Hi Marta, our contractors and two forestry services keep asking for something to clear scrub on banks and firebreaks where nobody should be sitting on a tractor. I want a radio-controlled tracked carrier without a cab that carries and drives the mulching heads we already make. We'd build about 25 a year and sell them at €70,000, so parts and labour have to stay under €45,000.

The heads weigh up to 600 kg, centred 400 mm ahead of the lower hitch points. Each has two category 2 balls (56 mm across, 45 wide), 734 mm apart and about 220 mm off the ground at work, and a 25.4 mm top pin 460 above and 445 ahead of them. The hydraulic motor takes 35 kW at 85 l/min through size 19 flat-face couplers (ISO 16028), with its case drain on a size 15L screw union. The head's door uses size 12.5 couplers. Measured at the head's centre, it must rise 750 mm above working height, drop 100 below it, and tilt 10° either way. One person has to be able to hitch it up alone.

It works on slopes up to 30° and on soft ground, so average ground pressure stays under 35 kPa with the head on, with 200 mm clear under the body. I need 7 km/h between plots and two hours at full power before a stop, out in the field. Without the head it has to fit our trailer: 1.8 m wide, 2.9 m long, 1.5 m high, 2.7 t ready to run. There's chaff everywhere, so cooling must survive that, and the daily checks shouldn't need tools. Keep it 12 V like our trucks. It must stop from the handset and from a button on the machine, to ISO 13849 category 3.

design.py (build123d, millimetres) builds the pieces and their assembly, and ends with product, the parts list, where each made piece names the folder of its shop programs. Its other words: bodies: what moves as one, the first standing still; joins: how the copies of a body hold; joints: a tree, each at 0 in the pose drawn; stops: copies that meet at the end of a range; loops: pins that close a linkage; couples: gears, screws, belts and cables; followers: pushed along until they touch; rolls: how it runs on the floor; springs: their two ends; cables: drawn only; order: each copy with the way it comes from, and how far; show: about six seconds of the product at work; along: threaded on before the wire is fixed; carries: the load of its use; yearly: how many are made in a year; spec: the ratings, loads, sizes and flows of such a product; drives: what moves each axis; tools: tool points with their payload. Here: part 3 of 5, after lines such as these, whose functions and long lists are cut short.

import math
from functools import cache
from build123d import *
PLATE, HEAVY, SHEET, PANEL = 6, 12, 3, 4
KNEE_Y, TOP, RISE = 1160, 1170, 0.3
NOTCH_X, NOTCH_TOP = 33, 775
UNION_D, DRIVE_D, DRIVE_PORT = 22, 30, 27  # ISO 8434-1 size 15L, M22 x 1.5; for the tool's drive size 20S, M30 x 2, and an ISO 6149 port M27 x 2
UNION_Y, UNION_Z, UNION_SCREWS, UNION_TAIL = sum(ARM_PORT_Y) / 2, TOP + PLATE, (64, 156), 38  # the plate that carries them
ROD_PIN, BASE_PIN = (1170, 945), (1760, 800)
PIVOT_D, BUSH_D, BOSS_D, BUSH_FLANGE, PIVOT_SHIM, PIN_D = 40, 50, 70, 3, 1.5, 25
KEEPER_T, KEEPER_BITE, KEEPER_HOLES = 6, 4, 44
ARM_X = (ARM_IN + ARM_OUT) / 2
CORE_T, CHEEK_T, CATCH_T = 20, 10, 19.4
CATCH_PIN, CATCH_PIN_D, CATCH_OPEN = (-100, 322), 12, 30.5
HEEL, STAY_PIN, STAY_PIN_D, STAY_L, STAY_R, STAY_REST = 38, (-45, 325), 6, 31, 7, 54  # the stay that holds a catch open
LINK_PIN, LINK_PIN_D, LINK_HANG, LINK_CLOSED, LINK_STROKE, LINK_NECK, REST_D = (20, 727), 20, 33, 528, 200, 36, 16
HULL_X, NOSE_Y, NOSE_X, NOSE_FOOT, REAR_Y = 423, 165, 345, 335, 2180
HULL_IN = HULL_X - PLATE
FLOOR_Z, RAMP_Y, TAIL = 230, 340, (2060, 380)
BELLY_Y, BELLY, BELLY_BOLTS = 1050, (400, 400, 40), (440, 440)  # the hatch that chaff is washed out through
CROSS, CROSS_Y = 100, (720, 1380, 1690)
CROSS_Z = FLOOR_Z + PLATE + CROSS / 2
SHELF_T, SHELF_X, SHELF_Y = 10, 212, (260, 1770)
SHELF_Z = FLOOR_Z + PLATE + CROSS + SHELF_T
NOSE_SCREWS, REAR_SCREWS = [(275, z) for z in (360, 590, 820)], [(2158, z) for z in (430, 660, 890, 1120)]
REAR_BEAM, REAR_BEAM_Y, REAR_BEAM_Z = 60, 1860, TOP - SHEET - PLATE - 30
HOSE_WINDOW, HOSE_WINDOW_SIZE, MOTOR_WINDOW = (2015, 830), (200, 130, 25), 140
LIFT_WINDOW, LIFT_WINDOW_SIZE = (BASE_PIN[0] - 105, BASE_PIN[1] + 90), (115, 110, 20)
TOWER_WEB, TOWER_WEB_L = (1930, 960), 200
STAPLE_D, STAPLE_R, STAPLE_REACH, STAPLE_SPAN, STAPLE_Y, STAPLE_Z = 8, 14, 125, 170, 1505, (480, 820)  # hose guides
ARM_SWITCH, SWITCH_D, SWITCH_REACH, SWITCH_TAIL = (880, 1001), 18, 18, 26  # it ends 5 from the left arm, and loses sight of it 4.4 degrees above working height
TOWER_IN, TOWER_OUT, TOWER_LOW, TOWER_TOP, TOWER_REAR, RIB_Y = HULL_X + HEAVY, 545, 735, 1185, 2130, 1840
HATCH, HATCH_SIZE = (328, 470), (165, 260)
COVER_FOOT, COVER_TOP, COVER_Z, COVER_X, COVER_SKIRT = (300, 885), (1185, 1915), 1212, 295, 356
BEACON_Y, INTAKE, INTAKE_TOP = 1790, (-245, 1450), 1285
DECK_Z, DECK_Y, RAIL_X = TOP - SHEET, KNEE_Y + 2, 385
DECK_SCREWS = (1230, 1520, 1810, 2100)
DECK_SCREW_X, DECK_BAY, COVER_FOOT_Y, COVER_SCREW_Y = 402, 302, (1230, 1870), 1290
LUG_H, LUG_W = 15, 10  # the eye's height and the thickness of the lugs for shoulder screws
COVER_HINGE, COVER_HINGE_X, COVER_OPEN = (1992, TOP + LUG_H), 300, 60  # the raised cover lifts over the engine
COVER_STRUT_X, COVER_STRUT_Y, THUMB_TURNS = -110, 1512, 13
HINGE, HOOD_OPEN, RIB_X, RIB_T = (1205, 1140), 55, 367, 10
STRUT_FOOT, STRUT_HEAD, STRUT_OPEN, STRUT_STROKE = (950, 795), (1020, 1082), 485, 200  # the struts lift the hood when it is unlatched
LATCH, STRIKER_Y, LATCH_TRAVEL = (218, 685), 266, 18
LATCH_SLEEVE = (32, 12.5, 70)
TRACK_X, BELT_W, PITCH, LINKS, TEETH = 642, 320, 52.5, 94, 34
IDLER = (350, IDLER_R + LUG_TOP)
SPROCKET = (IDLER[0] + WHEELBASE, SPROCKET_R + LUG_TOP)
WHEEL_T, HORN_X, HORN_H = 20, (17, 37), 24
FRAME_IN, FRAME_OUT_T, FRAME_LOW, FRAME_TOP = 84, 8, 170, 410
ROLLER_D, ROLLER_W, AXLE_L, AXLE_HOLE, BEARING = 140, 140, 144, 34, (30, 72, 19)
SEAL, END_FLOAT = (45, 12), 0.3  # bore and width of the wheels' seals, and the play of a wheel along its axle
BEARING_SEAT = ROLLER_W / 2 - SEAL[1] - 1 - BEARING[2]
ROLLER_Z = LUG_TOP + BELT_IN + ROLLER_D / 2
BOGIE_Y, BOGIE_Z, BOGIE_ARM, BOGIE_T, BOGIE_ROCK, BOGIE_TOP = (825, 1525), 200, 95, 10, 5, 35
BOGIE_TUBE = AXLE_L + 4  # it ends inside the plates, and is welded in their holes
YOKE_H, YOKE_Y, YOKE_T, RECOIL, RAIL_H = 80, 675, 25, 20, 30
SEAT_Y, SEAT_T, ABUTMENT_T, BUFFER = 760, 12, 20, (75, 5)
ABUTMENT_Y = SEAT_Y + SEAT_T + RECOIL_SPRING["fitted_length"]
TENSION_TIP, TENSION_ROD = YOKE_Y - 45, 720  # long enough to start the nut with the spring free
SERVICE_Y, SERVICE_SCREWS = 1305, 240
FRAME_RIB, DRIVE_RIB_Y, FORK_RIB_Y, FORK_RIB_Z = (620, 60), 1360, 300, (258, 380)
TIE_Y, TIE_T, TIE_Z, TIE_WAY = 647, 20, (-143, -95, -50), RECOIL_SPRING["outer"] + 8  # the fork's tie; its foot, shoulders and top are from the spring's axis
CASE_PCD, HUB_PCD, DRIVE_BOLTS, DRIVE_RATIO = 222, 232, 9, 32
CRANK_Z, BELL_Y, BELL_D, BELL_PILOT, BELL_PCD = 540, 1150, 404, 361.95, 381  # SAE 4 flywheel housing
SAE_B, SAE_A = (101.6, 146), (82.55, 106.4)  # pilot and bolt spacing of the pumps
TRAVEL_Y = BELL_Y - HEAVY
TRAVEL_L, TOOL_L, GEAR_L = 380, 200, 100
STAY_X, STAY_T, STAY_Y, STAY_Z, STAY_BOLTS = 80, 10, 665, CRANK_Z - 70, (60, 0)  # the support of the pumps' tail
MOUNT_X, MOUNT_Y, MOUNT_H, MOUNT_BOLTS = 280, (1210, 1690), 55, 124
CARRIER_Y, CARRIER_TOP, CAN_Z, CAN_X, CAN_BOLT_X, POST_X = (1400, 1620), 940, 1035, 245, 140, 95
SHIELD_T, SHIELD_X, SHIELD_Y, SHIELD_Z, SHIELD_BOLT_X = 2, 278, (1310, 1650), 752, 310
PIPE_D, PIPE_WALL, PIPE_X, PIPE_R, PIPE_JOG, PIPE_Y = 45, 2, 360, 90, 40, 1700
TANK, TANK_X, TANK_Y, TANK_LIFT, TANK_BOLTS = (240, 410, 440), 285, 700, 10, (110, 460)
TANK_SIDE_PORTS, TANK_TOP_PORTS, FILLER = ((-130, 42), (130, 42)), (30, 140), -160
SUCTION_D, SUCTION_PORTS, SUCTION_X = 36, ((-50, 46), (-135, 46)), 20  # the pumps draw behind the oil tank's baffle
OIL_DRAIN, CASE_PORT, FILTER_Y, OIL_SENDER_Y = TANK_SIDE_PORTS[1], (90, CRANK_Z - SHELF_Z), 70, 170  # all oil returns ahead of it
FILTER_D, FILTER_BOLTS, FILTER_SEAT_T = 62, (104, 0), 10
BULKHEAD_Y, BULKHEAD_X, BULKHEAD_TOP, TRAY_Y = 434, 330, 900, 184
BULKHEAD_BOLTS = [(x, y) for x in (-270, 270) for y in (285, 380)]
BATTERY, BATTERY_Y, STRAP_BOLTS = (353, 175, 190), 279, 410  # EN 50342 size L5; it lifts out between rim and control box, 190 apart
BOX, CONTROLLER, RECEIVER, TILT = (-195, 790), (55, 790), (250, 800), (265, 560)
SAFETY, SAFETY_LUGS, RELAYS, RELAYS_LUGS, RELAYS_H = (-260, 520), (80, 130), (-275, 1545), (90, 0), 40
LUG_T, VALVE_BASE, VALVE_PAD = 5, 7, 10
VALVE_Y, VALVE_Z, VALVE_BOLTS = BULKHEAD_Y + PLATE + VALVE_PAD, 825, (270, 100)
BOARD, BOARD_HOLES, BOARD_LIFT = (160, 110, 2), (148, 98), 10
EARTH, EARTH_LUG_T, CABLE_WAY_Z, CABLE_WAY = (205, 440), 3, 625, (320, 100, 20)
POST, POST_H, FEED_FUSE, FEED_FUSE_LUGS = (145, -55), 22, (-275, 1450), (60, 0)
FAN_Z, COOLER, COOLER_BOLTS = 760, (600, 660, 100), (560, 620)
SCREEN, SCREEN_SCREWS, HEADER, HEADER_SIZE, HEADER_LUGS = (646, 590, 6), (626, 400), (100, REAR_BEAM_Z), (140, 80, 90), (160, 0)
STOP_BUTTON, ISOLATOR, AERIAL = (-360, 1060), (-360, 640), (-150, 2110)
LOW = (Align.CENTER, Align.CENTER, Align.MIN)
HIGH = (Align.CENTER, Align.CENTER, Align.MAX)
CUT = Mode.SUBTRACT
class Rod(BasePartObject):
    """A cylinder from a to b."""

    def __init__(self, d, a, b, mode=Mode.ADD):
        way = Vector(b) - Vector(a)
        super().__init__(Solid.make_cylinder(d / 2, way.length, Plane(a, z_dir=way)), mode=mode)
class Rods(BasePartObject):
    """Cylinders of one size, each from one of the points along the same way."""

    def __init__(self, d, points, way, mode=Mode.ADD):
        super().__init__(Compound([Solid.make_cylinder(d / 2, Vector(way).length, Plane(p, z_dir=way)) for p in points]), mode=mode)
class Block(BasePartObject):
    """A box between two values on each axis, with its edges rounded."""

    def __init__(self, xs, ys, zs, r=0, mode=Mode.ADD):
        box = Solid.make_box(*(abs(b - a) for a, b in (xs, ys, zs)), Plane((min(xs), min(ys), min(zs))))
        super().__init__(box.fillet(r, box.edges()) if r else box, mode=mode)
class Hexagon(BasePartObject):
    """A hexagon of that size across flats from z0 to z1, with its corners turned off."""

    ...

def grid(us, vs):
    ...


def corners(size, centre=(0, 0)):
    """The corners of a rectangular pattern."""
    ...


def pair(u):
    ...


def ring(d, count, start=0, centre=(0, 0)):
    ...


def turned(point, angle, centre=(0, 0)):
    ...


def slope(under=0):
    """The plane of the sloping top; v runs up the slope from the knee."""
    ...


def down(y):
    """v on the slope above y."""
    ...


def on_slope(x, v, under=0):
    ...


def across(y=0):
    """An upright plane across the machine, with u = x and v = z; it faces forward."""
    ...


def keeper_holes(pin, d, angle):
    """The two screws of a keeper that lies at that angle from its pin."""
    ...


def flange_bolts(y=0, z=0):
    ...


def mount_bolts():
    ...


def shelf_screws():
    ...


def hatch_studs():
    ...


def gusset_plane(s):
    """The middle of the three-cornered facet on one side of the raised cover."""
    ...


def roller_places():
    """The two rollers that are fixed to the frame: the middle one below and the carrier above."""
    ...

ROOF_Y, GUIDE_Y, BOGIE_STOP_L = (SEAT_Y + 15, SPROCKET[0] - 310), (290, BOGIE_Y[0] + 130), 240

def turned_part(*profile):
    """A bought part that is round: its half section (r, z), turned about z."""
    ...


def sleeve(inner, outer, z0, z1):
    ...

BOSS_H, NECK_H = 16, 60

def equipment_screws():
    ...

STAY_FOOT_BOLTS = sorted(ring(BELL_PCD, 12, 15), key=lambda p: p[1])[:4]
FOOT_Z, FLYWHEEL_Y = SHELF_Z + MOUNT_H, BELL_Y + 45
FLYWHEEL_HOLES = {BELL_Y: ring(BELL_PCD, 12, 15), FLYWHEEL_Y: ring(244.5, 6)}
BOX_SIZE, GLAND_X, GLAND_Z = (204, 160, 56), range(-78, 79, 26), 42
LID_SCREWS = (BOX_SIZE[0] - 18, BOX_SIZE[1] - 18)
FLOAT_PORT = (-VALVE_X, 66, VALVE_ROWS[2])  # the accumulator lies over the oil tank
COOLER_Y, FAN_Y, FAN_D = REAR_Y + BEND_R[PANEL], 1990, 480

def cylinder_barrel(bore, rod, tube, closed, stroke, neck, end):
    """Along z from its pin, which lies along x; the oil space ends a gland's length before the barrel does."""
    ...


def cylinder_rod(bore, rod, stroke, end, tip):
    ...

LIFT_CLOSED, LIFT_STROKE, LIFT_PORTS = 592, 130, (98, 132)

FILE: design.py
LINK_END, LINK_PORTS, LINK_VALVE = 420, (196, 240), 48


def make_link_barrel():
    with BuildPart() as barrel:
        add(cylinder_barrel(40, 25, 54, LINK_CLOSED, LINK_STROKE, 72, LINK_END))
        Rod(LINK_NECK, (0, 0, 12), (0, 0, 74))
        Rod(46, (-22, 0, 0), (22, 0, 0))
        Rod(32, (0.5 - NOTCH_X, 0, 0), (NOTCH_X - 0.5, 0, 0))
        Rod(LINK_PIN_D + 0.1, (-NOTCH_X, 0, 0), (NOTCH_X, 0, 0), mode=CUT)
        Block((-LINK_VALVE, -21), pair(16), (LINK_PORTS[0] - 20, LINK_PORTS[1] + 20), 2)  # pilot check valve
        Rod(10, (-32, 0, LINK_PORTS[1]), (-32, 0, LINK_END - 20))  # pipe to the rod's side
        Block((-38, -22), pair(10), (LINK_END - 40, LINK_END - 16), 3)
        for z in LINK_PORTS:
            Rod(14, (-LINK_VALVE, 0, z), (12 - LINK_VALVE, 0, z), mode=CUT)
    return barrel.part


def make_link_rod():
    with BuildPart() as rod:
        add(cylinder_rod(40, 25, LINK_STROKE, LINK_END, LINK_CLOSED - 60))
    return rod.part


def make_link_eye():
    """Ball eye for a category 2 top link pin of 25.4."""
    with BuildPart() as eye:
        Rod(30, (0, 0, -60), (0, 0, -22))
        Hexagon(34, -60, -47)  # jam nut
        Rod(64, (-13, 0, 0), (13, 0, 0))
        Rod(38, (-24, 0, 0), (24, 0, 0))
        Rod(25.7, (-24, 0, 0), (24, 0, 0), mode=CUT)
    return eye.part


def union(d, flats, bore):
    with BuildPart() as fitting:
        Hexagon(flats, 0, 10)
        Rod(d, (0, 0, -UNION_TAIL), (0, 0, STUD_END))
        Rod(bore, (0, 0, -UNION_TAIL), (0, 0, STUD_END), mode=CUT)
    return fitting.part


def make_union():
    return union(UNION_D, 27, 12)


def make_drive_union():
    return union(DRIVE_D, 41, 16)


def make_drive_union_nut():
    with BuildPart() as nut:
        Hexagon(41, 0, 9)
        Rod(DRIVE_D, (0, 0, 0), (0, 0, 9), mode=CUT)
    return nut.part


TAIL_L, STUD_END, SLEEVE = 40, 26, 50


def hose_tail(outer, bore, thread=UNION_D, flats=27):
    with BuildPart() as tail:
        Hexagon(flats, 0, 10)
        Rod(thread, (0, 0, 0), (0, 0, -14))
        Rod(outer, (0, 0, 0), (0, 0, TAIL_L))
        Rod(bore, (0, 0, -14), (0, 0, TAIL_L), mode=CUT)
    return tail.part


def make_suction_tail():
    """Its strainer goes in through the boss; the gauze is drawn as slots."""
    with BuildPart() as tail:
        add(hose_tail(32, 28, SUCTION_D, 46))
        add(turned_part((14, -14), (16.5, -14), (16.5, -120), (0, -120), (0, -118), (14, -118)))
        with Locations((0, 0, -68)), PolarLocations(15, 8):
            Box(8, 8, 88, mode=CUT)
    return tail.part


OIL_TAIL_H = 22


def make_oil_tail():
    """An elbow, which points along x."""
    with BuildPart() as tail:
        Hexagon(27, 0, 8)
        Rod(UNION_D, (0, 0, -14), (0, 0, OIL_TAIL_H + 12))
        Rod(19, (0, 0, OIL_TAIL_H), (TAIL_L, 0, OIL_TAIL_H))
        Rod(15, (0, 0, -14), (0, 0, OIL_TAIL_H + 9), mode=CUT)
        Rod(14, (0, 0, OIL_TAIL_H), (TAIL_L, 0, OIL_TAIL_H), mode=CUT)
    return tail.part


def make_fuel_tail():
    return hose_tail(10, 8)


def hose_end(straight, angle, radius, thread=UNION_D, flats=27, tube=16, crimp=24):
    """Swivel nut on a union, bent tube and crimped sleeve; it bends toward -y."""
    with BuildPart() as end:
        Hexagon(flats, 12, 34)
        Rod(thread, (0, 0, 12), (0, 0, STUD_END), mode=CUT)
        with BuildLine(Plane.YZ) as path:
            a = Line((0, 30), (0, straight))
            JernArc(a @ 1, a % 1, radius, angle)
        with BuildSketch(Plane.XY.offset(30)):
            Circle(tube / 2)
        sweep(path=path.line)
        way, start = hose_mouth(straight, angle, radius, 0)[::-1]
        Rod(crimp, start - way, start + way * SLEEVE)
    return end.part


def hose_mouth(straight, angle, radius, beyond):
    way = Vector(0, *turned((0, 1), angle))
    return Vector(0, *turned((radius, 0), angle, (-radius, straight))) + way * beyond, way


ELBOW, LEANER, SOCKET_END, DRIVE_ELBOW = (95, 90, 38), (36, 55, 24), (36, 22.5, 36), (38, 90, 36)
DRIVE_END = dict(thread=DRIVE_D, flats=36, tube=21, crimp=35)


def make_hose_elbow():
    return hose_end(*ELBOW)


def make_loop_end():
    return hose_end(*LEANER)


def make_door_hose_end():
    return hose_end(*SOCKET_END)


def make_drive_hose_end():
    return hose_end(*SOCKET_END, **DRIVE_END)


def make_drive_elbow():
    return hose_end(*DRIVE_ELBOW, **DRIVE_END)


def make_link_fitting():
    with BuildPart() as fitting:
        Rod(14, (0, 0, -11), (0, 0, 30))
        Hexagon(19, 0, 20)
        Rod(20, (0, 0, 26), (0, 0, 62))
    return fitting.part


def coupler(thread, flats, nose, long):
    """Flat-face plug, ISO 16028."""
    r, body = nose / 2, flats / 2 - 1
    with BuildPart() as plug:
        add(turned_part((0, -14), (thread / 2, -14), (thread / 2, 0), (body, 0), (body, long - 24), (r, long - 22), (r, long - 16), (r - 1.6, long - 15), (r - 1.6, long - 11), (r, long - 10),
                        (r, long - 1), (r - 1.2, long), (r - 5.2, long), (r - 5.2, long - 2), (0, long - 2)))
        Hexagon(flats, 0, 24)
    return plug.part


def make_coupler():
    return coupler(UNION_D, 32, 24.4, 58)


def make_drive_coupler():
    return coupler(DRIVE_PORT, 38, 29.9, 66)


def make_drain_cap():
    with BuildPart() as cap:
        Hexagon(27, 12, 32)
        Rod(16, (0, 0, 30), (0, 0, 40))
        Rod(UNION_D, (0, 0, 12), (0, 0, STUD_END), mode=CUT)
    return cap.part


def strut_eye(z, way):
    with BuildPart() as eye:
        Rod(16, (-5, 0, z), (5, 0, z))
        Block(pair(5), pair(6), (z, z + way * 22))
        Rod(8.1, (-5, 0, z), (5, 0, z), mode=CUT)
    return eye.part


def make_strut_rod():
    with BuildPart() as rod:
        add(strut_eye(0, 1))
        Rod(8, (0, 0, 20), (0, 0, STRUT_OPEN - STRUT_STROKE - 30))
    return rod.part


def make_strut_tube():
    with BuildPart() as tube:
        add(strut_eye(0, -1))
        Rod(18, (0, 0, -20), (0, 0, -262))
        Rod(8.2, (0, 0, -26), (0, 0, -262), mode=CUT)
    return tube.part


LATCH_L = STRIKER_Y - NOSE_Y - 11


def make_latch_body():
    with BuildPart() as body:
        Hexagon(17, 0, 6)
        Rod(12, (0, 0, 0), (0, 0, -LATCH_L))
        Rod(8.06, (0, 0, 6), (0, 0, -LATCH_L), mode=CUT)
    return body.part


def make_latch_bolt():
    tip = -LATCH_L - LATCH_TRAVEL
    return turned_part((0, tip), (2.5, tip), (4, tip + 1.5), (4, 6.3), (7, 6.3), (7, 13), (12, 17), (12, 23, 4), (0, 23))


HEADS = {5: (8, 3.5), 6: (10, 4), 8: (13, 5.3), 10: (16, 6.4), 12: (18, 7.5), 16: (24, 10)}
NUTS = {6: (10, 5.2), 8: (13, 6.8), 12: (18, 10.8), 16: (24, 14.8), 24: (36, 21.5)}


def make_bolt(d, long):
    with BuildPart() as bolt:
        Hexagon(HEADS[d][0], 0, HEADS[d][1])
        Cylinder(d / 2, long, align=HIGH)
    return bolt.part


def make_button_screw(d, long):
    with BuildPart() as screw:
        add(turned_part((0, -long), (d / 2, -long), (d / 2, 0), (0.875 * d, 0), (0.875 * d, 0.25 * d, 0.2 * d), (0.38 * d, 0.55 * d), (0, 0.55 * d)))
        with BuildSketch(Plane.XY.offset(0.55 * d)):
            RegularPolygon(0.3125 * d, 6, major_radius=False)
        extrude(amount=-0.33 * d, mode=CUT)
    return screw.part


def make_nut(d):
    with BuildPart() as nut:
        Hexagon(NUTS[d][0], 0, NUTS[d][1])
        Cylinder(d / 2, NUTS[d][1], align=LOW, mode=CUT)
    return nut.part


def make_lock_nut(d):
    flats, high = NUTS[d]
    with BuildPart() as nut:
        add(make_nut(d))
        add(sleeve(d, 0.9 * flats, high, high + 0.3 * d))  # nylon insert
    return nut.part


def make_latch_nut():
    with BuildPart() as nut:
        Hexagon(NUTS[12][0], 0, 6)
        Cylinder(6, 6, align=LOW, mode=CUT)
    return nut.part


def shoulder_screw(d, long, thread, thread_l, head, head_h, key):
    """z = 0 is the foot of the shoulder."""
    with BuildPart() as screw:
        add(turned_part((0, -thread_l), (thread / 2, -thread_l), (thread / 2, 0), (d / 2, 0), (d / 2, long), (head / 2, long), (head / 2, long + head_h), (0, long + head_h)))
        with BuildSketch(Plane.XY.offset(long + head_h)):
            RegularPolygon(key / 2, 6, major_radius=False)
        extrude(amount=-0.6 * head_h, mode=CUT)
    return screw.part


def make_shoulder_screw():
    return shoulder_screw(8, 12, 6, 11, 13, 5.5, 4)


def make_link_pin():
    return shoulder_screw(LINK_PIN_D, 2 * (NOTCH_X + HEAVY), 16, 22, 30, 14, 10)


def make_thumb_screw():
    with BuildPart() as screw:
        add(turned_part((0, -12), (3, -12), (3, 0), (8, 0), (8, 8), (16, 10), (16, 20, 3), (0, 20)))
        Rods(9, [(*p, 0) for p in ring(36, 6)], (0, 0, 20), mode=CUT)
    return screw.part


def make_weld_stud():
    return turned_part((0, 0), (3.75, 0), (3.75, 1), (3, 1), (3, 12), (0, 12))


def make_tension_rod():
    return turned_part((0, 0), (12, 0), (12, -TENSION_ROD), (0, -TENSION_ROD))


def spring_pin(d):
    """Through both cheeks of a hook."""
    r, wall, long = d / 2, 0.21 * d, CORE_T + 2 * CHEEK_T
    with BuildPart() as pin:
        add(turned_part((r - wall, 0), (r - wall / 2, 0), (r, wall), (r, long - wall), (r - wall / 2, long), (r - wall, long)))
        Block(pair(0.7), (0, -r), (0, long), mode=CUT)
    return pin.part


def make_catch_pin():
    return spring_pin(CATCH_PIN_D)


def make_stay_pin():
    return spring_pin(STAY_PIN_D)


EMERGENCY_STOP_D = 22  # threaded body in the hole
EMERGENCY_STOP_COLLAR = 29.5  # collar diameter
EMERGENCY_STOP_COLLAR_H = 11  # collar height
EMERGENCY_STOP_HEAD = 40  # mushroom head diameter
EMERGENCY_STOP_HEAD_H = 19  # head height
EMERGENCY_STOP_RISE = 39  # head's top above the panel, without a key
EMERGENCY_STOP_TRAVEL = 5  # travel to the latch
EMERGENCY_STOP_KEY_D = 0  # lock barrel in the head, 0 for twist release
EMERGENCY_STOP_PANEL = 2  # panel thickness that it is drawn for
EMERGENCY_STOP_MAX_PANEL = 5  # thickest panel
EMERGENCY_STOP_NUT = 29  # fixing ring diameter
EMERGENCY_STOP_NUT_H = 6  # fixing ring height
EMERGENCY_STOP_DEEP = 47  # depth behind the panel's front, without solder tabs
EMERGENCY_STOP_BLOCK_W = 10  # width of one contact block
EMERGENCY_STOP_BLOCK_L = 38  # length of the contact blocks
EMERGENCY_STOP_BLOCKS = 2  # contact blocks side by side
EMERGENCY_STOP_SCREW = 5.5  # head of a terminal screw, turned from behind (0: solder tabs)
EMERGENCY_STOP_TERM_W = 0  # solder tab's width (0: screw terminals)
EMERGENCY_STOP_TERM_T = 0  # solder tab's thickness
EMERGENCY_STOP_TERM_L = 0  # solder tab's length


def make_emergency_stop_body():
    with BuildPart() as body:
        Cylinder(EMERGENCY_STOP_COLLAR / 2, EMERGENCY_STOP_COLLAR_H, align=(Align.CENTER, Align.CENTER, Align.MIN))
        fillet(body.edges().group_by(Axis.Z)[-1], 1.2)
        Cylinder(EMERGENCY_STOP_D / 2, EMERGENCY_STOP_MAX_PANEL + EMERGENCY_STOP_NUT_H + 2, rotation=(180, 0, 0), align=(Align.CENTER, Align.CENTER, Align.MIN))
        with Locations((0, 0, EMERGENCY_STOP_COLLAR_H)):
            Cylinder(0.41 * EMERGENCY_STOP_D + 0.15, 2 * EMERGENCY_STOP_TRAVEL + 2, mode=Mode.SUBTRACT)  # the head's stem slides here
    return body.part


def make_emergency_stop_head():
    with BuildPart() as head:
        with Locations((0, 0, EMERGENCY_STOP_RISE - EMERGENCY_STOP_HEAD_H / 2)):
            Cylinder(EMERGENCY_STOP_HEAD / 2, EMERGENCY_STOP_HEAD_H)
        fillet(head.edges().group_by(Axis.Z)[-1], 0.5 * EMERGENCY_STOP_HEAD_H)
        fillet(head.edges().group_by(Axis.Z)[0], 1.5)
        with Locations((0, 0, EMERGENCY_STOP_COLLAR_H - 0.8)):
            Cylinder(0.41 * EMERGENCY_STOP_D, EMERGENCY_STOP_RISE - EMERGENCY_STOP_COLLAR_H - 2, align=(Align.CENTER, Align.CENTER, Align.MIN))
        if EMERGENCY_STOP_KEY_D:
            with Locations((0, 0, EMERGENCY_STOP_RISE - 1)):
                Cylinder(EMERGENCY_STOP_KEY_D / 2, 5, align=(Align.CENTER, Align.CENTER, Align.MIN))
            with Locations((0, 0, EMERGENCY_STOP_RISE + 4)):
                Box(2, 0.55 * EMERGENCY_STOP_KEY_D, 6, mode=Mode.SUBTRACT)  # keyway
        else:
            with BuildSketch(Plane.XY.offset(EMERGENCY_STOP_RISE)):  # arrows that show the way to turn
                for a in (0, 120, 240):
                    SlotArc(CenterArc((0, 0), 0.19 * EMERGENCY_STOP_HEAD, a, 60), 0.035 * EMERGENCY_STOP_HEAD)
                    with Locations(Location((0.19 * EMERGENCY_STOP_HEAD * math.cos(math.radians(a)), 0.19 * EMERGENCY_STOP_HEAD * math.sin(math.radians(a)), 0), (0, 0, a + 30))):
                        RegularPolygon(0.07 * EMERGENCY_STOP_HEAD, 3)
            extrude(amount=-0.7, mode=Mode.SUBTRACT)
    return head.part


def make_emergency_stop_nut():
    with BuildPart() as nut:
        with Locations((0, 0, -EMERGENCY_STOP_PANEL - EMERGENCY_STOP_NUT_H / 2)):
            Cylinder(EMERGENCY_STOP_NUT / 2, EMERGENCY_STOP_NUT_H)
            with PolarLocations(EMERGENCY_STOP_NUT / 2, 12):
                Cylinder(0.05 * EMERGENCY_STOP_NUT, EMERGENCY_STOP_NUT_H, mode=Mode.SUBTRACT)
            Cylinder(EMERGENCY_STOP_D / 2, EMERGENCY_STOP_NUT_H, mode=Mode.SUBTRACT)
    return nut.part


def make_emergency_stop_contacts():
    top = -EMERGENCY_STOP_MAX_PANEL - EMERGENCY_STOP_NUT_H - 2
    with BuildPart() as contacts:
        with Locations((0, 0, top - 3)):
            Box(EMERGENCY_STOP_COLLAR, EMERGENCY_STOP_COLLAR, 6)  # coupling on the body's end
        fillet(contacts.edges().filter_by(Axis.Z), 2)
        with Locations((0, 0, (top - 6 - EMERGENCY_STOP_DEEP) / 2)):
            with GridLocations(EMERGENCY_STOP_BLOCK_W, 0, EMERGENCY_STOP_BLOCKS, 1):
                Box(EMERGENCY_STOP_BLOCK_W - 0.3, EMERGENCY_STOP_BLOCK_L, EMERGENCY_STOP_DEEP + top - 6)
        if EMERGENCY_STOP_SCREW:
            with GridLocations(EMERGENCY_STOP_BLOCK_W, EMERGENCY_STOP_BLOCK_L, EMERGENCY_STOP_BLOCKS, 2):
                with Locations((0, 0, 8 - EMERGENCY_STOP_DEEP)):
                    Box(4.5, 12, 4.5, mode=Mode.SUBTRACT)  # the wire goes in at the block's end
            with GridLocations(EMERGENCY_STOP_BLOCK_W, EMERGENCY_STOP_BLOCK_L - 10, EMERGENCY_STOP_BLOCKS, 2):
                with Locations((0, 0, -EMERGENCY_STOP_DEEP)):
                    Cylinder(EMERGENCY_STOP_SCREW / 2 + 0.5, 6, mode=Mode.SUBTRACT)
                with Locations((0, 0, 2.2 - EMERGENCY_STOP_DEEP)):
                    Cylinder(EMERGENCY_STOP_SCREW / 2, 2.4)  # terminal screw, sunk
                with Locations((0, 0, 1 - EMERGENCY_STOP_DEEP)):
                    Box(EMERGENCY_STOP_SCREW, 1, 1.6, mode=Mode.SUBTRACT)
        else:
            with Locations((0, 0, -EMERGENCY_STOP_DEEP - EMERGENCY_STOP_TERM_L / 2)):
                with GridLocations(EMERGENCY_STOP_BLOCK_W, EMERGENCY_STOP_BLOCK_L - 1.6 * EMERGENCY_STOP_TERM_W, EMERGENCY_STOP_BLOCKS, 2):
                    Box(EMERGENCY_STOP_TERM_W, EMERGENCY_STOP_TERM_T, EMERGENCY_STOP_TERM_L)
    return contacts.part


GREASE_NIPPLE_D = 8  # thread, major diameter

GREASE_NIPPLE_DEEP = 5.5  # length of the thread
GREASE_NIPPLE_AF = 9  # hexagon, across flats
GREASE_NIPPLE_BODY = 3  # height of the hexagon
GREASE_NIPPLE_ANGLE = 0  # the head's lean from the thread's axis
GREASE_NIPPLE_Z = 3  # height at which the head's axis leaves the thread's
GREASE_NIPPLE_OUT = 0  # along the head's axis to its foot
GREASE_NIPPLE_HEAD = 6.5  # diameter of the head's bead, which the coupler grips


def make_grease_nipple_nipple():
    lean = math.radians(GREASE_NIPPLE_ANGLE)
    along = (math.sin(lean), 0, math.cos(lean))
    with BuildPart() as nipple:
        Cylinder(GREASE_NIPPLE_D / 2, GREASE_NIPPLE_DEEP, align=(Align.CENTER, Align.CENTER, Align.MAX))
        chamfer(nipple.edges().group_by(Axis.Z)[0], 0.6)
        with BuildSketch():
            RegularPolygon(GREASE_NIPPLE_AF / 2, 6, major_radius=False, rotation=30)  # a flat faces +x
        extrude(amount=GREASE_NIPPLE_BODY)
        with BuildSketch(Plane(origin=(0, 0, GREASE_NIPPLE_Z), x_dir=(along[2], 0, -along[0]), z_dir=(0, -1, 0))):  # half the head
            f = GREASE_NIPPLE_OUT
            Polygon((0, 0), (3, 0), (3, f), (2.45, f + 1.4), (2.45, f + 2.8), (GREASE_NIPPLE_HEAD / 2, f + 3.8), (GREASE_NIPPLE_HEAD / 2, f + 4.9), (1.6, f + 7.5), (0, f + 7.5), align=None)
        revolve(axis=Axis((0, 0, GREASE_NIPPLE_Z), along))
        with Locations(Plane(origin=(0, 0, GREASE_NIPPLE_Z), x_dir=(along[2], 0, -along[0]), z_dir=along).offset(GREASE_NIPPLE_OUT + 7.5)):
            Cylinder(1, 1, mode=Mode.SUBTRACT)
            with Locations((0, 0, -0.9)):
                Sphere(0.9)  # the ball that closes it
        with Locations((0, 0, -GREASE_NIPPLE_DEEP)):
            Cylinder(1.25, GREASE_NIPPLE_DEEP + GREASE_NIPPLE_Z, align=(Align.CENTER, Align.CENTER, Align.MIN), mode=Mode.SUBTRACT)
    return nipple.part


# ---------------------------------------------------------------- where every copy goes, and in which order

X, Y, Z = Vector(1, 0, 0), Vector(0, 1, 0), Vector(0, 0, 1)
HOME = Location()
SIDES = {"left": 1, "right": -1}
PLACES, BODIES, JOINS, ORDER = {}, {"hull": []}, [], []
JOINTS, STOPS, LOOPS, COUPLES, FOLLOWERS, SPRINGS, DRIVES = [], [], [], [], [], [], []


def facing(at, way=Z, x=None):
    """A piece's z points that way."""
    return Plane(origin=at, x_dir=x, z_dir=way).location


def slab(s, x, t, y=0, z=0):
    """A plate of thickness t, drawn from x = 0, lies from x outward on side s."""
    return Pos(x if s > 0 else -x - t, y, z)


def put(piece, *places, body="hull"):
    """Adds copies of a piece to a body, and gives their names."""
    first = len(PLACES.setdefault(piece, []))
    PLACES[piece] += places
    names = [f"{piece}-{first + k + 1}" for k in range(len(places))]
    BODIES.setdefault(body, []).extend(names)
    return names


def fit(copies, way=Z, travel=100, **joins):
    """A step of the order; weld=, press= and so on name what the copies are joined to."""
    JOINS.extend([a, b, kind] for kind, others in joins.items() for a in copies for b in others)
    return {"put": copies, "from": list(way), "travel": travel}


def steer(copies, *moves):
    return {"put": copies, "path": [list(m) for m in moves]}


def screw(piece, way, points, body="hull", travel=60):
    return fit(put(piece, *[facing(p, way) for p in points], body=body), way, travel)


def group(name, *steps):
    ORDER.append({"group": name, "steps": list(steps)})
    return ["@" + name]


def join(kind, copies, others):
    JOINS.extend([a, b, kind] for a in copies for b in others)


def hinge(name, on, at, axis=X, **words):
    JOINTS.append({"name": name, "type": "hinge", "on": on, "moves": name, "at": list(at), "axis": list(axis), **words})


def slide(name, on, at, axis, travel, **words):
    JOINTS.append({"name": name, "type": "slide", "on": on, "moves": name, "at": list(at), "axis": list(axis), "range": list(travel), **words})


def stop(joint, at, *between):
    STOPS.append({"joint": joint, "at": at, "between": [b[0] for b in between]})


def pinned(piece, s, x, pin, d, angle, body="hull", travel=220):
    """A pin goes in from outside; its keeper slides into the groove and is screwed down."""
    way, holes = Vector(0, *turned((1, 0), angle)), keeper_holes(pin, d, angle)
    middle = Vector(s * x, *holes[0]) * 0.5 + Vector(s * x, *holes[1]) * 0.5
    return [fit(put(piece, facing((s * x, *pin), X * s), body=body), X * s, travel),
            steer(put("Keeper", facing(middle, X * s, way), body=body), way * 10, X * s * 80),
            screw("Bolt M6x12", X * s, [(s * (x + KEEPER_T), *h) for h in holes], body)]


def nipple(s, x, pin):
    return screw("Grease nipple", X * s, [(s * (x + KEEPER_T + 6), *pin)])


def wheel(name, shell, at, s, on):
    """Axle, two bearings behind two seals, and what turns on them; shell gives the steps for that. The room between the seals is packed with grease."""
    axle = put("Axle", facing(at, X), body=on)
    steps = [*shell, fit(axle, X, 200)]
    for end in pair(1):
        way = X * end
        seat = lambda z: facing(Vector(at) + way * z, way)
        inner, outer = put("Bearing inner ring", seat(BEARING_SEAT + END_FLOAT / 2), body=on), put("Bearing outer ring", seat(BEARING_SEAT), body=name)
        join("press", inner, axle)
        join("press", outer, shell[0]["put"])
        collar = put("Seal collar", seat(BEARING_SEAT + END_FLOAT / 2 + BEARING[2]), body=on)
        liner, seal = (put(piece, seat(ROLLER_W / 2 - SEAL[1]), body=body) for piece, body in (("Seal sleeve", on), ("Wheel seal", name)))
        join("press", liner, collar)
        join("press", seal, shell[0]["put"])
        steps += [fit(inner + outer, way, 50), fit(collar, way, 30), fit(liner + seal, way, 30)]
    hinge(name, on, at)
    return group(name, *steps)


def roller(name, at, s, on):
    return wheel(name, [{"put": put("Roller", facing(at, X), body=name)}], at, s, on)


def axle_bolts(piece, x, reach, points, body):
    """reach: from the middle of the track to the heads, inboard and outboard."""
    return [screw(piece, X * math.copysign(1, r), [(x + r, *p) for p in points], body) for r in reach]


def build_hull():
    floor = put("Floor", HOME)
    steps, walls = [{"put": floor}], {}
    for s in pair(1):
        walls[s] = put("Left hull side" if s > 0 else "Hull side", slab(s, HULL_IN, PLATE))
        steps.append(fit(walls[s], X * s, weld=floor))
    sides = walls[1] + walls[-1]
    members = put("Cross member", *[Pos(0, y, CROSS_Z) for y in CROSS_Y])
    steps.append(fit(members, X, 1200, weld=sides))
    for s, wall in walls.items():
        steps += [fit(put("Cross flange", slab(s, TRACK_X - FRAME_IN - 2 * HEAVY, HEAVY, y, CROSS_Z)), X * s, weld=[m]) for y, m in zip(CROSS_Y, members)]
        steps.append(fit(put("Shelf", facing((0, 0, SHELF_Z - SHELF_T / 2), Z * s, X * s)), Z, 1000, weld=wall + members))
        steps.append(fit(put("Hinge boss", facing((s * (RIB_X + RIB_T + 1), *HINGE), -X * s)), -X * s, weld=wall))
        steps.append(fit(put("Strut boss", facing((s * RIB_X, *STRUT_FOOT), -X * s)), -X * s, weld=wall))
        steps.append(fit(put("Hose guide", *[facing((s * HULL_X, STAPLE_Y, z), Y, -X * s) for z in STAPLE_Z]), -X * s, weld=wall))
        inner, base, outer = put("Inner tower", slab(s, HULL_X, HEAVY)), put("Tower base", slab(s, TOWER_IN, TOWER_OUT - TOWER_IN)), put("Outer tower", slab(s, TOWER_OUT, HEAVY))
        web = put("Tower web", Pos(s * ARM_X, *TOWER_WEB))
        steps += [fit(inner, X * s, weld=wall), fit(base + web, X * s, weld=inner), fit(outer, X * s, weld=base + web),
                  fit(put("Tower rib", facing((s * (TOWER_OUT + HEAVY), RIB_Y, 0), Z, X * s)), X * s, weld=outer)]
    beam = put("Rear beam", Pos(0, REAR_BEAM_Y, REAR_BEAM_Z))
    steps += [fit(beam, weld=sides), fit(put("Beam lug", facing((COVER_STRUT_X - LUG_W, REAR_BEAM_Y - REAR_BEAM / 2, REAR_BEAM_Z), -Y, X)), -Y, weld=beam)]
    steps += [fit(put("Deck rail", facing((0, 0, DECK_Z - PLATE / 2), Z * s, X * s)), weld=wall) for s, wall in walls.items()]
    rim = put("Rim", HOME)
    tail = math.degrees(math.atan2(TAIL[1] - FLOOR_Z, REAR_Y - TAIL[0]))
    on_tail = Location((0, TAIL[0], FLOOR_Z), (tail, 0, 0))
    steps += [fit(rim, weld=sides), fit(put("Rear beam", on_tail * Pos(0, 110, PLATE + REAR_BEAM / 2)), weld=floor + sides), fit(put("Tow lug", on_tail * Pos(0, 50, 0)), Y, 200, weld=floor)]
    for s, wall in walls.items():
        windows = {"Motor hose guard": SPROCKET, "Arm hose guard": HOSE_WINDOW, "Lift hose guard": LIFT_WINDOW}
        steps += [fit(put(piece, facing((s * HULL_IN, *at), -X * s, Y)), -X * s, 40, glue=wall) for piece, at in windows.items()]
    ORDER.extend([*steps, fit(put("Hood seal", HOME), glue=rim),
                  fit(put("Belly hatch", Pos(0, BELLY_Y, FLOOR_Z)), -Z), screw("Bolt M8x12", -Z, [(*p, FLOOR_Z - PANEL) for p in corners(BELLY_BOLTS, (0, BELLY_Y))])])


def build_track(side, s):
    x, out = s * TRACK_X, X * s
    upright = lambda at: facing(at, X, Y)
    plates, halves, lower_rails = {}, [], []
    rise = Vector(0, SPROCKET[0] - DRIVE_RIB_Y, 2 * SPROCKET[1] - FRAME_LOW - FRAME_TOP).normalized()
    drive_ribs = [((DRIVE_RIB_Y, FRAME_LOW + 10), Y), ((DRIVE_RIB_Y, FRAME_TOP - 10), rise)]
    for w, piece, t, ribs in ((-s, "Inner frame", HEAVY, drive_ribs), (s, "Outer frame", FRAME_OUT_T, [((FORK_RIB_Y, z), Y) for z in FORK_RIB_Z])):
        plates[w] = plate = put(piece, Pos(x, 0, 0) * slab(w, FRAME_IN, t))
        rail_x, rail_z = x + w * (FRAME_IN - HEAVY / 2), [IDLER[1] + v for v in pair((YOKE_H + RAIL_H) / 2 + 0.5)]
        rails = put("Guide rail", *[upright((rail_x, sum(GUIDE_Y) / 2, z)) for z in rail_z])
        lower_rails.append(rails[0])
        rear = put("Bogie stop", upright((rail_x, BOGIE_Y[1], rail_z[0])))
        pads = put("Roller pad", *[facing((x + w * FRAME_IN, *p), -X * w) for p in roller_places()])
        ribs = put("Frame rib", *[facing((x + w * (FRAME_IN + t), *at), way.cross(X * w), way) for at, way in ribs])
        halves.append(group(f"{side} {piece.lower()}", {"put": plate}, fit(rails + rear + pads, -X * w, weld=plate), fit(ribs, X * w, weld=plate)))
    sides = plates[1] + plates[-1]
    abutment, roof = put("Abutment", Pos(x, ABUTMENT_Y, IDLER[1])), put("Frame roof", Pos(x, sum(ROOF_Y) / 2, FRAME_TOP - PLATE / 2))
    buffer = put("Recoil stop", facing((x, ABUTMENT_Y, IDLER[1]), -Y))
    steps = [{"put": halves[0]}, fit(abutment, out, 200, weld=sides), fit(buffer, out, 200, weld=abutment), fit(roof, out, 200, weld=sides),
             fit(put("Fork tie", Pos(x, TIE_Y, IDLER[1])), out, 200, weld=sides + lower_rails), fit(halves[1], out)]

    # Idler, yoke and recoil spring: the nuts at the yoke set the belt's sag, the nut behind the abutment the preload
    yoke, idler, at = f"{side} recoil", f"{side} idler", Vector(x, *IDLER)
    hub, disc = put("Idler hub", facing(at, X), body=idler), put("Idler disc", facing(at, X), body=idler)
    front = wheel(idler, [{"put": hub}, fit(disc, X, weld=hub)], at, s, yoke)
    along = lambda y: facing((x, y, IDLER[1]), Y)
    head, bars = put("Yoke head", Pos(x, YOKE_Y, IDLER[1]), body=yoke), [put("Yoke bar", Pos(x, *IDLER) * slab(w, AXLE_L / 2, BOGIE_T), body=yoke) for w in pair(1)]
    seat, spring = put("Spring seat", along(SEAT_Y), body=yoke), put("Recoil spring", along(SEAT_Y + SEAT_T))
    tensioner = group(f"{side} tensioner", {"put": head}, *[fit(bar, X * w, weld=head) for w, bar in zip(pair(1), bars)],
                      fit(put("Tension rod", along(TENSION_TIP + TENSION_ROD), body=yoke), Y), fit(put("Nut M24", along(YOKE_Y - NUTS[24][1]), body=yoke), -Y),
                      *[fit(put("Nut M24", along(y), body=yoke), Y, 500) for y in (YOKE_Y + YOKE_T, SEAT_Y - NUTS[24][1])], fit(seat, Y, 500), fit(spring, Y, 500), fit(front, -Y, 400),
                      *axle_bolts("Bolt M16x35", x, pair(AXLE_L / 2 + BOGIE_T), [IDLER], yoke))
    nut = put("Lock nut M24", along(ABUTMENT_Y + ABUTMENT_T), body=yoke)
    cover_x = TRACK_X + FRAME_IN + FRAME_OUT_T
    steps += [fit(tensioner, -Y, 900), steer(nut, Y * 120, out * 200), fit(put("Service cover", slab(s, cover_x, PANEL, SERVICE_Y, IDLER[1])), out),
              screw("Bolt M8x12", out, [(s * (cover_x + PANEL), *p) for p in corners((SERVICE_SCREWS, 0), (SERVICE_Y, IDLER[1]))])]
    slide(yoke, "hull", at, Y, (0, RECOIL))  # its sprung travel; the nuts set it 23 forward or 17 back as well
    stop(yoke, 0, nut, abutment)
    stop(yoke, RECOIL, seat, buffer)
    SPRINGS.append({"copy": spring[0], "from": [yoke, [x, SEAT_Y + SEAT_T, IDLER[1]]], "to": ["hull", [x, ABUTMENT_Y, IDLER[1]]]})

    # Two bogies and two fixed rollers
    for k, (end, y) in enumerate(zip(("front", "rear"), BOGIE_Y)):
        bogie, at = f"{side} {end} bogie", Vector(x, y, BOGIE_Z)
        tube, wheels = put("Bogie tube", facing(at, X), body=bogie), grid([y + u for u in pair(BOGIE_ARM)], [ROLLER_Z])
        hinge(bogie, "hull", at, range=pair(BOGIE_ROCK))
        rollers = [roller(f"{side} roller {3 * k + n + 1}", (x, *p), s, bogie) for n, p in enumerate(wheels)]
        rocker = group(bogie, {"put": tube}, *[fit(put("Bogie plate", Pos(at) * slab(w, AXLE_L / 2, BOGIE_T), body=bogie), X * w, weld=tube) for w in pair(1)],
                       *[fit(put("Bogie bush", facing(at + X * w * BOGIE_TUBE / 2, X * w), body=bogie), X * w, press=tube) for w in pair(1)],
                       *[fit(r, -Z, 150) for r in rollers], *axle_bolts("Bolt M16x35", x, pair(AXLE_L / 2 + BOGIE_T), wheels, bogie))
        steps += [fit(rocker, -Z, 250), *pinned("Bogie pin", s, cover_x, (y, BOGIE_Z), PIN_D, 90), nipple(s, cover_x, (y, BOGIE_Z))]
    for name, p, way in zip(("roller 3", "carrier roller"), roller_places(), (-Z, Z)):
        steps.append(fit(roller(f"{side} {name}", (x, *p), s, "hull"), way, 200))
    steps += axle_bolts("Bolt M16x45", x, (-s * (FRAME_IN + HEAVY), s * (FRAME_IN + FRAME_OUT_T)), roller_places(), "hull")

    # Final drive and sprocket
    drive, rotor, at = f"{side} sprocket", f"{side} motor", Vector(x, *SPROCKET)
    axis = facing(at, out, Y * s)
    case, hub, shaft = put("Motor case", axis), put("Drive hub", axis, body=drive), put("Motor rotor", axis, body=rotor)
    planets, bearings = put("Planet set", axis, body=drive), put("Hub bearing", *[axis * Pos(0, 0, z) for z in (-46, -9)])
    unit = case + hub + shaft + planets + bearings + put("Drive brake", axis) + put("Face seal", axis)
    join("press", planets, hub)  # the drive is bought whole
    join("press", bearings, case)
    sprocket = put("Sprocket", axis, body=drive)
    steps += [fit(unit, out, 300), screw("Bolt M12x30", -out, [(x - s * (FRAME_IN + HEAVY), *p) for p in ring(CASE_PCD, DRIVE_BOLTS, 90, SPROCKET)], travel=120),
              fit(sprocket, out, 150), screw("Bolt M12x40", out, [(x + s * WHEEL_T / 2, *p) for p in ring(HUB_PCD, DRIVE_BOLTS, 90, SPROCKET)], drive, 140)]
    hinge(drive, "hull", at)
    hinge(rotor, "hull", at)
    belt = put("Belt", Pos(x, 0, 0))
    COUPLES.extend([{"follows": rotor, "drive": drive, "ratio": -DRIVE_RATIO, "between": [shaft[0], planets[0]], "unit": True},
                    {"follows": idler, "drive": drive, "between": [disc[0], sprocket[0]], "belt": belt[0]}])
    COUPLES.extend({"follows": name, "drive": drive, "between": [BODIES[name][0], sprocket[0]], "belt": belt[0]} for name in BODIES if name.startswith(side) and "roller" in name)
    DRIVES.append({"joint": drive, "by": [case[0], shaft[0]], "rated": 3600, "peak": 5100, "speed": 450, "brake": True})  # 30 cm3 at 280 and 400 bar, 32:1
    whole = group(f"{side} track", *steps)
    bolts = put("Bolt M12x25", *[facing((x - s * (FRAME_IN + 2 * HEAVY), *p), -out) for y in CROSS_Y for p in flange_bolts(y, CROSS_Z)])
    ORDER.extend([fit(whole, out, 400), steer(bolts, -out * 80, -Z * 210)])


def build_power():
    ahead = lambda y, points: [(u, y, CRANK_Z + v) for u, v in points]
    steps = [{"put": put("Engine", HOME)}, fit(put("Coupling", facing((0, FLYWHEEL_Y, CRANK_Z), -Y, X)), -Y),
             screw("Bolt M10x25", -Y, ahead(FLYWHEEL_Y - 10, FLYWHEEL_HOLES[FLYWHEEL_Y])),
             fit(put("Pump plate", facing((0, TRAVEL_Y, CRANK_Z), Y, X)), -Y), screw("Bolt M10x30", -Y, ahead(TRAVEL_Y, [p for p in FLYWHEEL_HOLES[BELL_Y] if p not in STAY_FOOT_BOLTS]))]
    for piece, y, bolt, flange, spacing in (("Travel pump", TRAVEL_Y, "Bolt M12x30", 15, SAE_B[1]), ("Tool pump", TRAVEL_Y - TRAVEL_L, "Bolt M12x30", 15, SAE_B[1]),
                                            ("Gear pump", TRAVEL_Y - TRAVEL_L - TOOL_L, "Bolt M10x30", HEAVY, SAE_A[1])):
        steps += [fit(put(piece, Pos(0, y, CRANK_Z)), -Y), screw(bolt, -Y, ahead(y - flange, corners((spacing, 0))), travel=35)]
    foot, stays = put("Stay foot", Pos(0, TRAVEL_Y, CRANK_Z)), put("Pump stay", *[slab(s, STAY_X, STAY_T) for s in pair(1)])
    support = group("pump support", {"put": foot}, fit(stays, -Y, weld=foot), fit(put("Stay pad", Pos(0, STAY_Y, STAY_Z)), weld=stays))
    pack = group("power pack", *steps, fit(support, -Z, 200), screw("Bolt M10x40", -Y, ahead(TRAVEL_Y - HEAVY, STAY_FOOT_BOLTS), travel=45),
                 screw("Bolt M12x30", -Z, [(*p, STAY_Z - HEAVY) for p in corners(STAY_BOLTS, (0, STAY_Y))]),
                 fit(put("Carrier bar", *[Pos(0, y, CARRIER_TOP) for y in CARRIER_Y])), screw("Bolt M10x25", Z, [(*p, CARRIER_TOP) for p in grid(pair(POST_X), CARRIER_Y)]),
                 fit(put("Heat shield", HOME), X, 200), screw("Bolt M8x12", -Z, [(SHIELD_BOLT_X, y, CARRIER_TOP - SHELF_T - SHIELD_T) for y in CARRIER_Y]))
    feet = grid(pair(MOUNT_X), MOUNT_Y)
    ORDER.extend([fit(put("Feed fuse", Pos(*FEED_FUSE, SHELF_Z)) + put("Engine relays", Pos(*RELAYS, SHELF_Z)), X, 150), screw("Bolt M5x10", Z, [(*p, SHELF_Z + LUG_T) for p in shelf_screws()], travel=20),
                  fit(put("Engine mount", *[Pos(*p, SHELF_Z) for p in feet]), Z, 60),
                  screw("Bolt M10x16", Z, [(s * x, y, SHELF_Z + PANEL) for s in pair(1) for x, y in mount_bolts()]),
                  steer(pack, Z * 120, -Y * 70, Z * 900), screw("Bolt M12x30", Z, [(*p, FOOT_Z + HEAVY) for p in feet])])
    silencer = put("Silencer", Pos(CAN_X, 0, CAN_Z))
    cleaner = put("Air cleaner", Pos(-CAN_X, 0, CAN_Z))
    hump, beam = put("Intake sleeve", Pos(*INTAKE, TOP)), REAR_BEAM_Y - REAR_BEAM / 2
    intake = group("intake", {"put": hump}, fit(put("Hose clip", Pos(*INTAKE, TOP - 40)), -Z, clamp=hump))
    join("press", hump, cleaner)  # pushed on, and tightened by its clip
    ORDER.extend([fit(silencer + cleaner, Z, 300), screw("Bolt M10x20", Z, [(*p, CARRIER_TOP + 8) for p in grid(pair(CAN_BOLT_X), CARRIER_Y)]),
                  fit(put("Tail pipe", Pos(CAN_X, PIPE_Y, CAN_Z)), Y, 550, clamp=silencer), fit(intake),
                  fit(put("Header tank", across(beam).location * Pos(*HEADER)), Z), screw("Bolt M5x10", -Y, [(x, beam - LUG_T, z) for x, z in corners(HEADER_LUGS, HEADER)], travel=20)])


def build_tank(name, s, walls, side_ports, top_ports, filtered=False):
    """A port is its boss, its fitting and its place."""
    at = facing((s * TANK_X, TANK_Y, SHELF_Z), Z, X * s)
    tray, top, neck = put(walls[0], at), put(walls[1], at), put("Filler neck", at * Pos(0, FILLER, TANK[2]))
    steps = [{"put": tray}, fit(put("Tank baffle", at), Z, 500, weld=tray), fit(top, X * s, 300, weld=tray),
             *[fit(put("Tank end", at * Rot(0, 0, a)), Y * w * s, weld=tray + top) for a, w in ((0, 1), (180, -1))], fit(neck, weld=top)]
    ports = [(boss, piece, at * facing((-TANK[0] / 2, *p), -X, -Y), tray, -X * s) for boss, piece, p in side_ports]
    ports += [("Tank boss", piece, at * Pos(0, y, TANK[2]), top, Z) for piece, y in top_ports]
    steps += [fit(put(boss, port), way, weld=wall) for boss, _, port, wall, way in ports]
    if filtered:
        seat = at * Pos(0, FILTER_Y, TANK[2] + FILTER_SEAT_T)
        steps += [fit(put("Filter seat", seat * Pos(0, 0, -FILTER_SEAT_T)), weld=top), fit(put("Return filter", seat), Z, 400),
                  screw("Bolt M8x16", Z, [(seat * Pos(*p, 8)).position for p in corners(FILTER_BOLTS)])]
    steps += [fit(put(piece, port * Pos(0, 0, BOSS_H)), way, 450) for _, piece, port, _, way in ports]
    tank = group(name, *steps, fit(put("Filler cap", at * Pos(0, FILLER, TANK[2] + NECK_H)), clamp=neck))
    ORDER.extend([steer(tank, Z * 30, -X * s * 60, Z * 900), screw("Bolt M10x16", Z, [(*p, SHELF_Z + SHEET) for p in corners(TANK_BOLTS, (s * TANK_X, TANK_Y))])])


def on_bulkhead(at, out=0):
    return across(BULKHEAD_Y - out).location * Pos(*at)


def earth_lug(k):
    """The lugs of battery, engine and control box lie on one another on the earth stud, so no paint is in the current's way."""
    return on_bulkhead(EARTH, k * EARTH_LUG_T) * Rot(0, 0, 65 * k)


def build_equipment():
    front = lambda out, points: [(u, BULKHEAD_Y - out, v) for u, v in points]
    valves, back = put("Valve block", Pos(0, VALVE_Y, VALVE_Z)), BULKHEAD_Y + PLATE
    plate, ledges = put("Bulkhead", HOME), [facing((0, BATTERY_Y + v, SHELF_Z + PLATE + 10), Y, X) for v in pair((BATTERY[1] + PLATE) / 2 + 0.2)]
    panel = group("equipment plate", {"put": plate}, fit(put("Battery stop", *ledges), weld=plate),
                  fit(put("Valve pad", *[facing((0, back, VALVE_Z + v), Y, X) for v in pair(VALVE_BOLTS[1] / 2)]), Y, weld=plate),
                  fit(put("Cable guard", on_bulkhead((0, CABLE_WAY_Z))), -Y, glue=plate),
                  fit(put("Control box", on_bulkhead(BOX)) + put("Controller", on_bulkhead(CONTROLLER)) + put("Receiver", on_bulkhead(RECEIVER)) + put("Tilt sensor", on_bulkhead(TILT))
                      + put("Safety relay", on_bulkhead(SAFETY)), -Y),
                  screw("Bolt M5x10", -Y, front(LUG_T, equipment_screws())),
                  fit(put("Stop board", on_bulkhead(BOX, LUG_T + BOARD_LIFT)), -Y), screw("Screw M4x10", -Y, front(LUG_T + BOARD_LIFT + BOARD[2], corners(BOARD_HOLES, BOX)), travel=80),
                  fit(put("Box lid", on_bulkhead(BOX, BOX_SIZE[2])), -Y), screw("Screw M4x10", -Y, front(BOX_SIZE[2] + PANEL, corners(LID_SCREWS, BOX))),
                  screw("Bolt M8x30", Y, front(-PLATE, [EARTH])), *[fit(put("Earth lug", earth_lug(k)), -Y) for k in range(3)], screw("Lock nut M8", -Y, front(3 * EARTH_LUG_T, [EARTH])),
                  fit(valves, Y), screw("Bolt M8x16", Y, [(u, VALVE_Y + VALVE_BASE, v) for u, v in corners(VALVE_BOLTS, (0, VALVE_Z))], travel=120),
                  fit(put("Accumulator", Pos(0, VALVE_Y, VALVE_Z) * facing(FLOAT_PORT, -X)), -X))
    ORDER.extend([steer(panel, Z * 30, Y * 8, Z * 900), screw("Bolt M10x16", Z, [(*p, SHELF_Z + PLATE) for p in BULKHEAD_BOLTS]),
                  screw("Arm switch", -X, [(HULL_IN, *ARM_SWITCH)])])


def build_battery():
    at = Pos(0, BATTERY_Y, SHELF_Z + PLATE)
    battery = put("Battery", at)
    ORDER.extend([fit(battery, Z, 700), steer(put("Battery strap", at), Z * 200, -X * 40, Z * 500),
                  screw("Bolt M6x10", Z, [(*p, SHELF_Z + PLATE + SHEET) for p in corners((STRAP_BOLTS, 0), (0, BATTERY_Y))]),
                  fit(put("Main fuse", at * Pos(-POST[0], POST[1], BATTERY[2] - POST_H)), Z, 500)])
    join("clamp", ["Main fuse-1"], battery)


def build_rear():
    outside = COOLER_Y + PANEL
    behind = lambda at, y: facing((at[0], y, at[1]), Y, X)
    cooler, fan = put("Cooler", Pos(0, 0, FAN_Z)), put("Fan", behind((0, FAN_Z), FAN_Y), body="fan")
    button = put("Stop button", behind(STOP_BUTTON, outside)) + put("Stop head", behind(STOP_BUTTON, outside), body="stop button")
    contacts = put("Stop contacts", behind(STOP_BUTTON, outside))
    door = group("rear door", {"put": put("Rear panel", HOME)}, fit(cooler + fan, -Y), screw("Bolt M10x20", Y, [(x, outside, z) for x, z in corners(COOLER_BOLTS, (0, FAN_Z))]),
                 fit(put("Chaff screen", behind((0, FAN_Z), outside)), Y), screw("Bolt M6x12", Y, [(x, outside + SCREEN[2], z) for x, z in corners(SCREEN_SCREWS, (0, FAN_Z))]),
                 fit(button, Y), fit(put("Stop nut", behind(STOP_BUTTON, COOLER_Y + EMERGENCY_STOP_PANEL)), -Y), fit(contacts, -Y),
                 fit(put("Isolator", behind(ISOLATOR, COOLER_Y)), -Y), fit(put("Panel nut", behind(ISOLATOR, outside)), Y))
    ORDER.extend([fit(door, Y, 400), *[screw("Screw M6x10", X * s, [(s * (HULL_X + PANEL), *p) for p in REAR_SCREWS], travel=15) for s in pair(1)]])
    hinge("fan", "hull", (0, FAN_Y, FAN_Z), Y)
    DRIVES.append({"joint": "fan", "by": cooler + fan, "rated": 9, "peak": 14, "speed": 14400})  # gear motor of 6 cm3 at 110 bar
    slide("stop button", "hull", (STOP_BUTTON[0], outside, STOP_BUTTON[1]), -Y, (0, 5))


def strut(name, foot, head, lid):
    """A gas spring between the hull and a lid."""
    way, tube, pushed = (head - foot).normalized(), f"{name} tube", STRUT_OPEN - (head - foot).length
    hinge(name, "hull", foot)
    slide(tube, name, head, way, (pushed - STRUT_STROKE, pushed))
    LOOPS.append({"between": [tube, lid], "at": list(head), "axis": list(X)})
    return put("Strut rod", facing(foot, way, X), body=name) + put("Strut tube", facing(head, way, X), body=tube)


def build_covers():
    lid, normal = put("Hood", HOME, body="hood"), slope().z_dir
    ribs, striker = {s: put("Hood rib", slab(s, RIB_X, RIB_T), body="hood") for s in pair(1)}, put("Striker", Pos(LATCH[0], 0, 0), body="hood")
    hatch = put("Hatch", slope().location * Pos(HATCH[0], down(HATCH[1])), body="hood")
    flap = group("hatch", {"put": hatch}, fit(put("Weld stud", *[facing(on_slope(*p), -normal) for p in hatch_studs()], body="hood"), -normal, weld=hatch))
    hood = group("hood", {"put": lid}, fit(ribs[1] + ribs[-1] + striker, -normal, 300, weld=lid), fit(flap, normal), screw("Lock nut M6", -normal, [on_slope(*p, SHEET) for p in hatch_studs()], "hood"),
                 fit(put("Hood trim", HOME, body="hood"), -slope().y_dir, 1100, glue=lid))
    ORDER.append({**fit(hood, Z, 400), "aside": {"Latch bolt-1": [0, -LATCH_TRAVEL, 0]}})
    hinge("hood", "hull", (0, *HINGE), -X, range=(0, HOOD_OPEN), after={"hood latch": LATCH_TRAVEL})
    for side, s in SIDES.items():
        foot, head = (Vector(s * (RIB_X - 6), *p) for p in (STRUT_FOOT, STRUT_HEAD))
        ORDER.extend([screw("Shoulder screw", -X * s, [(s * (RIB_X + RIB_T + 1), *HINGE)]), steer(strut(f"{side} strut", foot, head, "hood"), -X * s * 250, Z * 400),
                      steer(put("Shoulder screw", facing(foot + X * s * 6, -X * s)), -X * s * 250, Z * 500), screw("Shoulder screw", -X * s, [head + X * s * 6], "hood")])


def build_nose():
    latch = facing((LATCH[0], NOSE_Y, LATCH[1]), -Y)
    panel = put("Nose", HOME)
    nose = group("nose", {"put": panel}, fit(put("Latch sleeve", facing((LATCH[0], NOSE_Y + PANEL, LATCH[1]), Y)), Y, weld=panel),
                 fit(put("Latch body", latch) + put("Latch bolt", latch, body="hood latch"), -Y, 150),
                 screw("Latch nut", Y, [(LATCH[0], NOSE_Y + PANEL + LATCH_SLEEVE[2], LATCH[1])], travel=60))
    ORDER.extend([fit(nose, -slope().y_dir, 200), *[screw("Screw M6x10", X * s, [(s * (HULL_X + PANEL), *p) for p in NOSE_SCREWS], travel=15) for s in pair(1)]])
    slide("hood latch", "hull", latch.position, -Y, (0, LATCH_TRAVEL))


def build_deck():
    part = lambda piece, *places: put(piece, *places, body="cover")
    plate = put("Deck", HOME)
    deck = group("deck", {"put": plate}, fit(put("Deck lug", *[slab(s, COVER_HINGE_X, LUG_W, COVER_HINGE[0], TOP) for s in pair(1)]), weld=plate),
                 fit(put("Aerial", Pos(*AERIAL, TOP))), screw("Lock nut M12", -Z, [(*AERIAL, DECK_Z)]))
    ORDER.extend([fit(deck, Z, 200), screw("Screw M6x10", Z, [(*p, TOP) for p in grid(pair(DECK_SCREW_X), DECK_SCREWS)])])
    stop("hood", HOOD_OPEN, ["Hood rib-1"], plate)

    # The raised cover is hinged at the rear, over the engine's fillers, filters and air cleaner; it is opened with the hood shut
    cover, beacon, under = part("Raised cover", HOME), Pos(0, BEACON_Y, COVER_Z), COVER_Z - SHEET
    stub, lamp = part("Intake stub", Pos(*INTAKE, TOP)), part("Beacon base", beacon) + part("Beacon lens", beacon)
    leaves, lock = part("Cover hinge", *[slab(s, COVER_HINGE_X - 1 - LUG_W, LUG_W) for s in pair(1)]), Vector(-DECK_SCREW_X, COVER_SCREW_Y, TOP)
    join("glue", lamp[1:], lamp[:1])  # bought as one sealed lamp
    yellow = group("raised cover", {"put": cover}, *[fit(part("Cover gusset", gusset_plane(s).location), X * s + Z, weld=cover) for s in pair(1)],
                   fit(part("Cover foot", *[facing((0, 0, TOP + PLATE / 2), Z * s, X * s) for s in pair(1)]), -Z, weld=cover), fit(stub, Z, 150, weld=cover),
                   fit(leaves + part("Cover tab", facing(lock, Z, -X)), weld=cover), fit(part("Cover lug", facing((COVER_STRUT_X - LUG_W, COVER_STRUT_Y, under), -Z, X)), -Z, weld=cover),
                   fit(lamp), screw("Lock nut M12", -Z, [(0, BEACON_Y, under)], "cover"), fit(part("Precleaner", Pos(*INTAKE, INTAKE_TOP)), clamp=stub))
    foot, head = Vector(COVER_STRUT_X + 6, REAR_BEAM_Y - REAR_BEAM / 2 - LUG_H, REAR_BEAM_Z), Vector(COVER_STRUT_X + 6, COVER_STRUT_Y, under - LUG_H)
    hinge("cover", "hull", (0, *COVER_HINGE), -X, range=(0, COVER_OPEN), after={"cover screw": THUMB_TURNS * 360})
    stop("cover", COVER_OPEN, leaves, plate)
    JOINTS.append({"name": "cover screw", "type": "screw", "on": "hull", "moves": "cover screw", "at": list(lock), "axis": list(Z), "pitch": 1, "range": [0, THUMB_TURNS * 360], "comes_out": True})
    ORDER.extend([fit(yellow, Z, 200), *[screw("Shoulder screw", -X * s, [(s * COVER_HINGE_X, *COVER_HINGE)], travel=30) for s in pair(1)],
                  steer(strut("cover strut", foot, head, "cover"), X * 20, -Z * 120, Y * 800),
                  steer(put("Shoulder screw", facing(foot - X * 6, X)), X * 25, -Z * 60, Y * 500), steer(part("Shoulder screw", facing(head - X * 6, X)), X * 25, -Z * 150, Y * 800),
                  screw("Thumb screw", Z, [lock + Z * SHEET], "cover screw")])


def lift_cylinder(s):
    """Where a lift cylinder lies: z runs from its base pin to its rod pin."""
    base, eye = (Vector(s * ARM_X, *p) for p in (BASE_PIN, ROD_PIN))
    return Plane(base, X, eye - base), (eye - base).length - LIFT_CLOSED


TOP_LINK = Plane((0, *LINK_PIN), X, (0, *turned((0, -1), -LINK_HANG)))
